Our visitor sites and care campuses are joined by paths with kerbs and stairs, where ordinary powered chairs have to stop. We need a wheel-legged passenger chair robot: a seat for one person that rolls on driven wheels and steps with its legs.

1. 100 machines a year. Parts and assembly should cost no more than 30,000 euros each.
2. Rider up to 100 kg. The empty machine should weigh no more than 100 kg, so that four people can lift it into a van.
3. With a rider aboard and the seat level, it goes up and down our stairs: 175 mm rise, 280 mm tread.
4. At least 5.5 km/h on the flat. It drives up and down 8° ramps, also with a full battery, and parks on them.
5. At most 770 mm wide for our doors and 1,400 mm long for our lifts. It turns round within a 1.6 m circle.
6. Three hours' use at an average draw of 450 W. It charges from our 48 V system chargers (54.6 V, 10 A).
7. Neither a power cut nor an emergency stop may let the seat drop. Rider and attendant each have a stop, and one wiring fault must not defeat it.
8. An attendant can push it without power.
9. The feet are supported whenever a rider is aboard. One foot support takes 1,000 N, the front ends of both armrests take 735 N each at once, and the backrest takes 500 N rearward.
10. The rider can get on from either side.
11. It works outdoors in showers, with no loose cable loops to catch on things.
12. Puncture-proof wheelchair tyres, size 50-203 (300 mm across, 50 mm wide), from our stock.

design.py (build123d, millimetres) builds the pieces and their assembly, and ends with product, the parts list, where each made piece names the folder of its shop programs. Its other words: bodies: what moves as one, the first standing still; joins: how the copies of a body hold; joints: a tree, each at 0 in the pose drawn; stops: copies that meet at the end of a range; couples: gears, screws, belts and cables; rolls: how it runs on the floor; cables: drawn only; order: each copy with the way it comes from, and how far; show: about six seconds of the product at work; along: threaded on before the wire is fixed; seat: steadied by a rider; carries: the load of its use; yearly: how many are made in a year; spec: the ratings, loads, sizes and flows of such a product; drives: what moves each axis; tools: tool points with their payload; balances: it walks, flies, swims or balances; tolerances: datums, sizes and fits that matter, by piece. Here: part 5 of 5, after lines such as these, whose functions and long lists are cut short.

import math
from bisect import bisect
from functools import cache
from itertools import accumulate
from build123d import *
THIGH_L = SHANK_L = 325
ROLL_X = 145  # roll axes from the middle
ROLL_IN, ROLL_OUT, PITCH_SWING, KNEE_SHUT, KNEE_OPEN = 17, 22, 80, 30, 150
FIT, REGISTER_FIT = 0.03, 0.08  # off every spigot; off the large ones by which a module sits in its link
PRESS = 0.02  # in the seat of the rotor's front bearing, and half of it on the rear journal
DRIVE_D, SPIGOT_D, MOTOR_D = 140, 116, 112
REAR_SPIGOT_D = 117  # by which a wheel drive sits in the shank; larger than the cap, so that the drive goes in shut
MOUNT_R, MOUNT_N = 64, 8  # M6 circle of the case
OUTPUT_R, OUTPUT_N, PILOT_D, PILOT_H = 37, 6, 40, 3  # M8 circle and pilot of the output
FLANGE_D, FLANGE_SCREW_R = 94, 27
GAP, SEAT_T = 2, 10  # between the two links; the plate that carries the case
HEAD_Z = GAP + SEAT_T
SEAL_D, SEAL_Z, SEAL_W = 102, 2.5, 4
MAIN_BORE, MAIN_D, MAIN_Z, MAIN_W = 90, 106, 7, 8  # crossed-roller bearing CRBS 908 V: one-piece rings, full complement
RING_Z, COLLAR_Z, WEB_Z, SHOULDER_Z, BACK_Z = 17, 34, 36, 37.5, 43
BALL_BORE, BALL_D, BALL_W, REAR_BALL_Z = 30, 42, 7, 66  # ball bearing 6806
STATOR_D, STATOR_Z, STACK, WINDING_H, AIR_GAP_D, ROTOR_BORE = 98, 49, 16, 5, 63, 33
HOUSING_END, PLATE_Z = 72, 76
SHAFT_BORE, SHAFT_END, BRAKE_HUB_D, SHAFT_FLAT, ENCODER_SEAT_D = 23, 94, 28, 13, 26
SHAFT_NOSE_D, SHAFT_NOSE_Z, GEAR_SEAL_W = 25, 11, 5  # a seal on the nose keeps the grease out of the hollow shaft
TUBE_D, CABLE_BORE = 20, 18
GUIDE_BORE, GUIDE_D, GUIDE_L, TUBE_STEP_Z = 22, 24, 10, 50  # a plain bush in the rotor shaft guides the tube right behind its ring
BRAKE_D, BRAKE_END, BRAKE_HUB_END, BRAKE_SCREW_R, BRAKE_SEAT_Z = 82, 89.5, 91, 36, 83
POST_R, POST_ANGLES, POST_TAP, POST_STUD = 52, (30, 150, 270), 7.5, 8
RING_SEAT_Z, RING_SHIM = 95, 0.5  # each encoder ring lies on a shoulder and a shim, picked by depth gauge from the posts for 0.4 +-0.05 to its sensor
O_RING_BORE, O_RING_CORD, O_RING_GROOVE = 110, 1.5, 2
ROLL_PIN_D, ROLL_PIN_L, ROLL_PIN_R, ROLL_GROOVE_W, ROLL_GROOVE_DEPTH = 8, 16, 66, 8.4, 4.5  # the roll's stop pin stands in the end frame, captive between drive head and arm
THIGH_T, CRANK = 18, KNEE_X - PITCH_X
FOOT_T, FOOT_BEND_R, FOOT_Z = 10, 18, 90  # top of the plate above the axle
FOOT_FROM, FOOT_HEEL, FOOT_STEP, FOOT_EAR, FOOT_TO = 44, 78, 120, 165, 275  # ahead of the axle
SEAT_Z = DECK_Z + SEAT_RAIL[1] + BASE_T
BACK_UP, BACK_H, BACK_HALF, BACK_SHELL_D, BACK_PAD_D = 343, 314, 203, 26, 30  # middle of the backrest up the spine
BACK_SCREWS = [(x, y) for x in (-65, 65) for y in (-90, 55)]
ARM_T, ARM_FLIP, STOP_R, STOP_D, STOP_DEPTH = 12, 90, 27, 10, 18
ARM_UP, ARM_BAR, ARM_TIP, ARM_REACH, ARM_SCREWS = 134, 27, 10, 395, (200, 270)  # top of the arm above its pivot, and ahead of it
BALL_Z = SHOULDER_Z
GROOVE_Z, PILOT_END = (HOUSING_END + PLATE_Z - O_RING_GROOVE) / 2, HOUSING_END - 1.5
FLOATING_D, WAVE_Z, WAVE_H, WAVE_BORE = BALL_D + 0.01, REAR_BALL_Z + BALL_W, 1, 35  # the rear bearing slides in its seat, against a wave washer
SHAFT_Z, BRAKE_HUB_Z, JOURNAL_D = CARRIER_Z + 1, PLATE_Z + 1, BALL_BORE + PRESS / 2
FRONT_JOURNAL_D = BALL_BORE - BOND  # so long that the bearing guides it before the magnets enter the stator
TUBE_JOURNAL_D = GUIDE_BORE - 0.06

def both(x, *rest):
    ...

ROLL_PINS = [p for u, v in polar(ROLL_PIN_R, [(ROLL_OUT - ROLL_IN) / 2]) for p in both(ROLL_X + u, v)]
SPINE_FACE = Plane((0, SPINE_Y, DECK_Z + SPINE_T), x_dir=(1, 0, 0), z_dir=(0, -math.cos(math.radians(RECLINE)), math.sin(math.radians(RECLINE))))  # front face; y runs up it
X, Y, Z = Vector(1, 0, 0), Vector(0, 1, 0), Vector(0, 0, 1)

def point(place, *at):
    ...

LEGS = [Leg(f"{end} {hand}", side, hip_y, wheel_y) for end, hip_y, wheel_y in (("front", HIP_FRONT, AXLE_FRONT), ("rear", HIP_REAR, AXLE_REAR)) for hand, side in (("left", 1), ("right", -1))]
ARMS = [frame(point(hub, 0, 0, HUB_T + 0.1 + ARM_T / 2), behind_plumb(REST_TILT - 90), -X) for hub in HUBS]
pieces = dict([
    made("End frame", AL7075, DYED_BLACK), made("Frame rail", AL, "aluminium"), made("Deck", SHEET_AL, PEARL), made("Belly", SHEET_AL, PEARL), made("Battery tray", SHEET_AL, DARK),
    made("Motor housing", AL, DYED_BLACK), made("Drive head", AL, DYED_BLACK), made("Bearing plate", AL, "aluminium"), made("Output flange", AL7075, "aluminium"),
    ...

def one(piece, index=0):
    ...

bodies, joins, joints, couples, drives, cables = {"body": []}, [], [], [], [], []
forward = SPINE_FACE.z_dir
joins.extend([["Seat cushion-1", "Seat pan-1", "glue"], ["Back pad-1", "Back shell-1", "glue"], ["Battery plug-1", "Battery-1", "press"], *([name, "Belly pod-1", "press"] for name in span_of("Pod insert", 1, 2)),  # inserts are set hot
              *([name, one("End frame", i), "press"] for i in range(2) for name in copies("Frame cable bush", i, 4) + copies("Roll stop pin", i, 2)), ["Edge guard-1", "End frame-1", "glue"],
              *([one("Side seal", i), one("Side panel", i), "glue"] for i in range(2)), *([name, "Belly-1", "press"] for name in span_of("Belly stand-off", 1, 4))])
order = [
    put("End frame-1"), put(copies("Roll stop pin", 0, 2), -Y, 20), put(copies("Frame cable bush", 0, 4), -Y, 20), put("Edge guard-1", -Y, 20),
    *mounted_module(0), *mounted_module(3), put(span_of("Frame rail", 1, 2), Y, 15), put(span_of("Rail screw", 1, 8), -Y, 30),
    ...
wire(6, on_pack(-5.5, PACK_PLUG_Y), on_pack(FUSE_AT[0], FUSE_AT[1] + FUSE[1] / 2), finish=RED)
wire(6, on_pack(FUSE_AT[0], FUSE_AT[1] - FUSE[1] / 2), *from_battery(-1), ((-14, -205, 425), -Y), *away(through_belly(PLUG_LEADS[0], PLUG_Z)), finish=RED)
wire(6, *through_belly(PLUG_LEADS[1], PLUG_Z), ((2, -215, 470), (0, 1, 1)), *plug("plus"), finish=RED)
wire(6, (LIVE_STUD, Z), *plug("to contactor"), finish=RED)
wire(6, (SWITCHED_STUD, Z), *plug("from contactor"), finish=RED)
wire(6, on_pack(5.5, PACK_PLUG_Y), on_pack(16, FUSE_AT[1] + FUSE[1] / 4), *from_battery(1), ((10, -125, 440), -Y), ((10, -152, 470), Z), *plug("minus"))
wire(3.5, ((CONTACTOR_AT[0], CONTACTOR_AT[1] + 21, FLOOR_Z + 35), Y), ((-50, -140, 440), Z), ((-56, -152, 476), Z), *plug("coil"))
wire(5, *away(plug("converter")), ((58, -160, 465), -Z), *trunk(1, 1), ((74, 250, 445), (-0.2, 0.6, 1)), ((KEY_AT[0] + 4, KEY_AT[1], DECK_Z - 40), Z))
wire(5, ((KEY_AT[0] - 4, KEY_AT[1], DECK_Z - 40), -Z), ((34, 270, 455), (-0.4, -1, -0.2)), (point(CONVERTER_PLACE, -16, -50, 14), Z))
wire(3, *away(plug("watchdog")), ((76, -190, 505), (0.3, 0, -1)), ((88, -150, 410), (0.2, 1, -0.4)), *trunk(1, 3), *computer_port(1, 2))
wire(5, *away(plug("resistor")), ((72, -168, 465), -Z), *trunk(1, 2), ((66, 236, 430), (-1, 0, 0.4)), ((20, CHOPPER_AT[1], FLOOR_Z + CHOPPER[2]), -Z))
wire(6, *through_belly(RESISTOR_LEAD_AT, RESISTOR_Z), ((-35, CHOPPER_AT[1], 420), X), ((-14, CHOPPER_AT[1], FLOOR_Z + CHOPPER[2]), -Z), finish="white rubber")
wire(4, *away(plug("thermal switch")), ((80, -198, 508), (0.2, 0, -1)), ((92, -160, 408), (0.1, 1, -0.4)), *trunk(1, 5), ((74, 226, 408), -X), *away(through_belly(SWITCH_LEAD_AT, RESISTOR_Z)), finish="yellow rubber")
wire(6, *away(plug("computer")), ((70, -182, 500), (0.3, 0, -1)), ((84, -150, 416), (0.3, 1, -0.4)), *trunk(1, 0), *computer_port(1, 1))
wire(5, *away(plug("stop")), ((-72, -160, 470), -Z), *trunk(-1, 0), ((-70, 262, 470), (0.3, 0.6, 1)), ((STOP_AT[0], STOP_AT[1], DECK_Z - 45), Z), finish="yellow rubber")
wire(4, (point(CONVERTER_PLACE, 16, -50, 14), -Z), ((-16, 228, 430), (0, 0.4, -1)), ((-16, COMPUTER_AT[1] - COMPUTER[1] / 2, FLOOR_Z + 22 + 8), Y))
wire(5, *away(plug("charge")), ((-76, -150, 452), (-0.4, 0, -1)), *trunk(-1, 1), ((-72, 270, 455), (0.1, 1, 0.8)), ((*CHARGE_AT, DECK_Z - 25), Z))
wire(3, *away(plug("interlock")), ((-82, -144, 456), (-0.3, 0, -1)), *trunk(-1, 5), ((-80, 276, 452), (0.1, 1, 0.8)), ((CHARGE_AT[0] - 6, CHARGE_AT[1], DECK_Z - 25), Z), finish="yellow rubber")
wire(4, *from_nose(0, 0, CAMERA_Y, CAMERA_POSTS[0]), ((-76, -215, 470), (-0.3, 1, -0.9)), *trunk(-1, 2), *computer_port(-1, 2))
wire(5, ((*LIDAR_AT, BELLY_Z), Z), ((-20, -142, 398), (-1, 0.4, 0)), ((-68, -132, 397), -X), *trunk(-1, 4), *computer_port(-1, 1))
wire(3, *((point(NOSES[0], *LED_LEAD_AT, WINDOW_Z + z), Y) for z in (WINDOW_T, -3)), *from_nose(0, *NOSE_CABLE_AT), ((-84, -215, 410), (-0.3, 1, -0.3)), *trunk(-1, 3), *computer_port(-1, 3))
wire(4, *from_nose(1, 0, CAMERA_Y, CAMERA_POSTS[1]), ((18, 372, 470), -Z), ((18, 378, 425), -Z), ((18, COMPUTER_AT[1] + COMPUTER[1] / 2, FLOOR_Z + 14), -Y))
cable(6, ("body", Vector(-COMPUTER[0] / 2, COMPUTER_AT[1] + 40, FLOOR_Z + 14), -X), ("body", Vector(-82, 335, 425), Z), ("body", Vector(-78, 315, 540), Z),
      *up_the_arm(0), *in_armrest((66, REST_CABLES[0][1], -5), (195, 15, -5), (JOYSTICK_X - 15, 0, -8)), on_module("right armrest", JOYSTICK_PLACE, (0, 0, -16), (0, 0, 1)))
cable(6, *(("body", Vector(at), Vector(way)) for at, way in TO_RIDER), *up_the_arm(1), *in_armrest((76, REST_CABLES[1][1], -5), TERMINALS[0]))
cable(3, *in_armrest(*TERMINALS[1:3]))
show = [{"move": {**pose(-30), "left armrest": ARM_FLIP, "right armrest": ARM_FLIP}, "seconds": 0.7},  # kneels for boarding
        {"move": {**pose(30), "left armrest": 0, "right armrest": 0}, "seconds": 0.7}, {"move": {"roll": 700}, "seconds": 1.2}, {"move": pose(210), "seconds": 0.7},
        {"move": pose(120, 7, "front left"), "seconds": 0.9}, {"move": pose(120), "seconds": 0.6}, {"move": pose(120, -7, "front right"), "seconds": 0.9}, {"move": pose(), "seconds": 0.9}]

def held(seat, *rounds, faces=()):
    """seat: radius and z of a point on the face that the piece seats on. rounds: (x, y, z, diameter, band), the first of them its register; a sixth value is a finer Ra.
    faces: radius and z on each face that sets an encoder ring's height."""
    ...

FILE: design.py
tolerances = {
    "End frame": held((MOUNT_R, SEAT_T), *both(ROLL_X, 0, SEAT_T / 2, SPIGOT_D, "H7"), *((x, y, SEAT_T / 2, ROLL_PIN_D, "H7") for x, y in ROLL_PINS)),
    "Hip ring": held((MOUNT_R, SEAT_T), (0, 0, SEAT_T / 2, SPIGOT_D, "H7")),
    "Shank": held((MOUNT_R, SEAT_T), (0, 0, SEAT_T / 2, SPIGOT_D, "H7"), (SHANK_L, 0, SEAT_T / 2, REAR_SPIGOT_D, "H7")),
    "Hip arm": held((PILOT_D / 2 + 5, 0), (0, 0, 2, PILOT_D, "H8")),
    "Thigh": held((PILOT_D / 2 + 5, 0), (0, 0, 2, PILOT_D, "H8"), (THIGH_L, 0, CRANK + 2, PILOT_D, "H8")),
    "Rim": held((PILOT_D / 2 + 5, 0), (0, 0, -2, PILOT_D, "H8")),
    "Output flange": held((PILOT_D / 2 + 5, MAIN_Z), (0, 0, MAIN_Z + 1, PILOT_D - FIT, "h7"), (0, 0, -1, PILOT_D - FIT, "h7"), (0, 0, MAIN_Z / 2, FLANGE_D, "h8", 0.8), (0, 0, MAIN_Z / 2, TUBE_D, "H8"),
                          faces=[(CABLE_BORE / 2 + 0.5, 0)]),
    "Cable tube": held((CABLE_BORE / 2 + 0.3, 0), (0, 0, MAIN_Z, TUBE_D - FIT, "h8"), (0, 0, SHAFT_END - GUIDE_L / 2, TUBE_JOURNAL_D, "h7", 0.8), (0, 0, RING_SEAT_Z + 2, TUBE_D - FIT, "h7"),
                       faces=[(TUBE_D / 2 + 0.3, RING_SEAT_Z)]),
    "Drive head": held((SPIGOT_D / 2 + 1, HEAD_Z), (0, 0, MAIN_Z, SPIGOT_D - REGISTER_FIT, "h7"), (0, 0, HEAD_Z, MAIN_D, "H7"), (0, 0, SEAL_Z + 2, SEAL_D, "H8")),
    "Motor housing": held((SPIGOT_D / 2 + 1, SHOULDER_Z), (0, 0, WEB_Z, MOTOR_D - FIT, "js6"), (0, 0, BACK_Z + 2, REAR_SPIGOT_D - REGISTER_FIT, "h7"), (0, 0, BALL_Z + 2, BALL_D - PRESS, "H6"), (0, 0, STATOR_Z + 5, STATOR_D, "H7"),
                          faces=[(BALL_D / 2 - 0.7, BALL_Z), (POST_R, HOUSING_END)]),
    "Bearing plate": held((-POST_R + 2, HOUSING_END), (0, 0, HOUSING_END - 0.7, STATOR_D - FIT, "h7"), (0, 0, REAR_BALL_Z + 4, FLOATING_D, "H6"), (0, 0, GROOVE_Z + 1, O_RING_BORE, "h9"),
                          faces=[(POST_R, PLATE_Z)]),
    "Rotor shaft": held((-ROTOR_BORE / 2 - 1, STATOR_Z), (0, 0, BALL_Z + BALL_W / 2, FRONT_JOURNAL_D, "h6"), (0, 0, REAR_BALL_Z + BALL_W / 2, JOURNAL_D, "h6"), (0, 0, SHAFT_NOSE_Z + 3, SHAFT_NOSE_D, "h8", 0.8),
                        *((0, 0, z + 1.5, d - FIT, "h7") for d, z in ((ROTOR_BORE, STATOR_Z), (BRAKE_HUB_D, BRAKE_HUB_Z), (ENCODER_SEAT_D, BRAKE_HUB_END))),
                        (0, 0, SHAFT_END - GUIDE_L / 2, GUIDE_D, "H7"), faces=[(BALL_BORE / 2 + 0.7, BALL_Z + BALL_W), (ENCODER_SEAT_D / 2 + 0.3, BRAKE_HUB_END)]),
    "together": [["Hip arm", "Hip ring"]]}

# The rider stands on one foot plate, pushes down on the front ends of both armrests with one and a half times his weight, and leans back.
loads = [{"on": "Left foot plate-1", "newtons": 1000, "way": list(-Z), "at": list(point(LEGS[0].foot, (FOOT_STEP + FOOT_TO) / 2, FOOT_Z, 100))},
         *({"on": one("Arm", i), "newtons": 735, "way": list(-Z), "at": list(point(ARMS[i], ARM_REACH - 15, ARM_UP, 0))} for i in range(2)),
         {"on": "Spine-1", "newtons": 500, "way": list(-forward), "at": list(point(Location(SPINE_FACE), BACK_SCREWS[0][0], BACK_UP, 0))}]

product = {
    "name": "Wheel-legged passenger chair robot",
    "yearly": 100,
    "pieces": pieces,
    "bodies": bodies,
    "joins": joins,
    "joints": joints,
    "stops": [*({"joint": name, "at": at, "between": [one("Arm", i), one("Stop pin", 2 * i)]} for i, name in enumerate(("left armrest", "right armrest")) for at in (0, ARM_FLIP)),
              *({"joint": f"{leg.name} hip roll", "at": at, "between": [one("Hip arm", i), one("Roll stop pin", pin)]} for i, (leg, pin) in enumerate(zip(LEGS, (0, 1, 3, 2))) for at in (-ROLL_IN, ROLL_OUT))],
    "couples": couples,
    "drives": drives,
    "rolls": {"along": [0, -1, 0], "wheels": [[f"{leg.name} wheel", one("Tyre", i)] for i, leg in enumerate(LEGS)]},
    "balances": True,
    "tools": [{"on": "Seat cushion-1", "at": [0, 0, SEAT_Z + 57], "payload_kg": 100}],
    "carries": [{"on": ["Seat cushion-1"], "newtons": 1000}],
    "seat": "Seat cushion-1",
    "tolerances": tolerances,
    "cables": cables,
    "order": order,
    "show": show,
    "spec": {"grams": 100000, "volts": 48, "watts": 450, "run_hours": 3, "loads": loads},
}
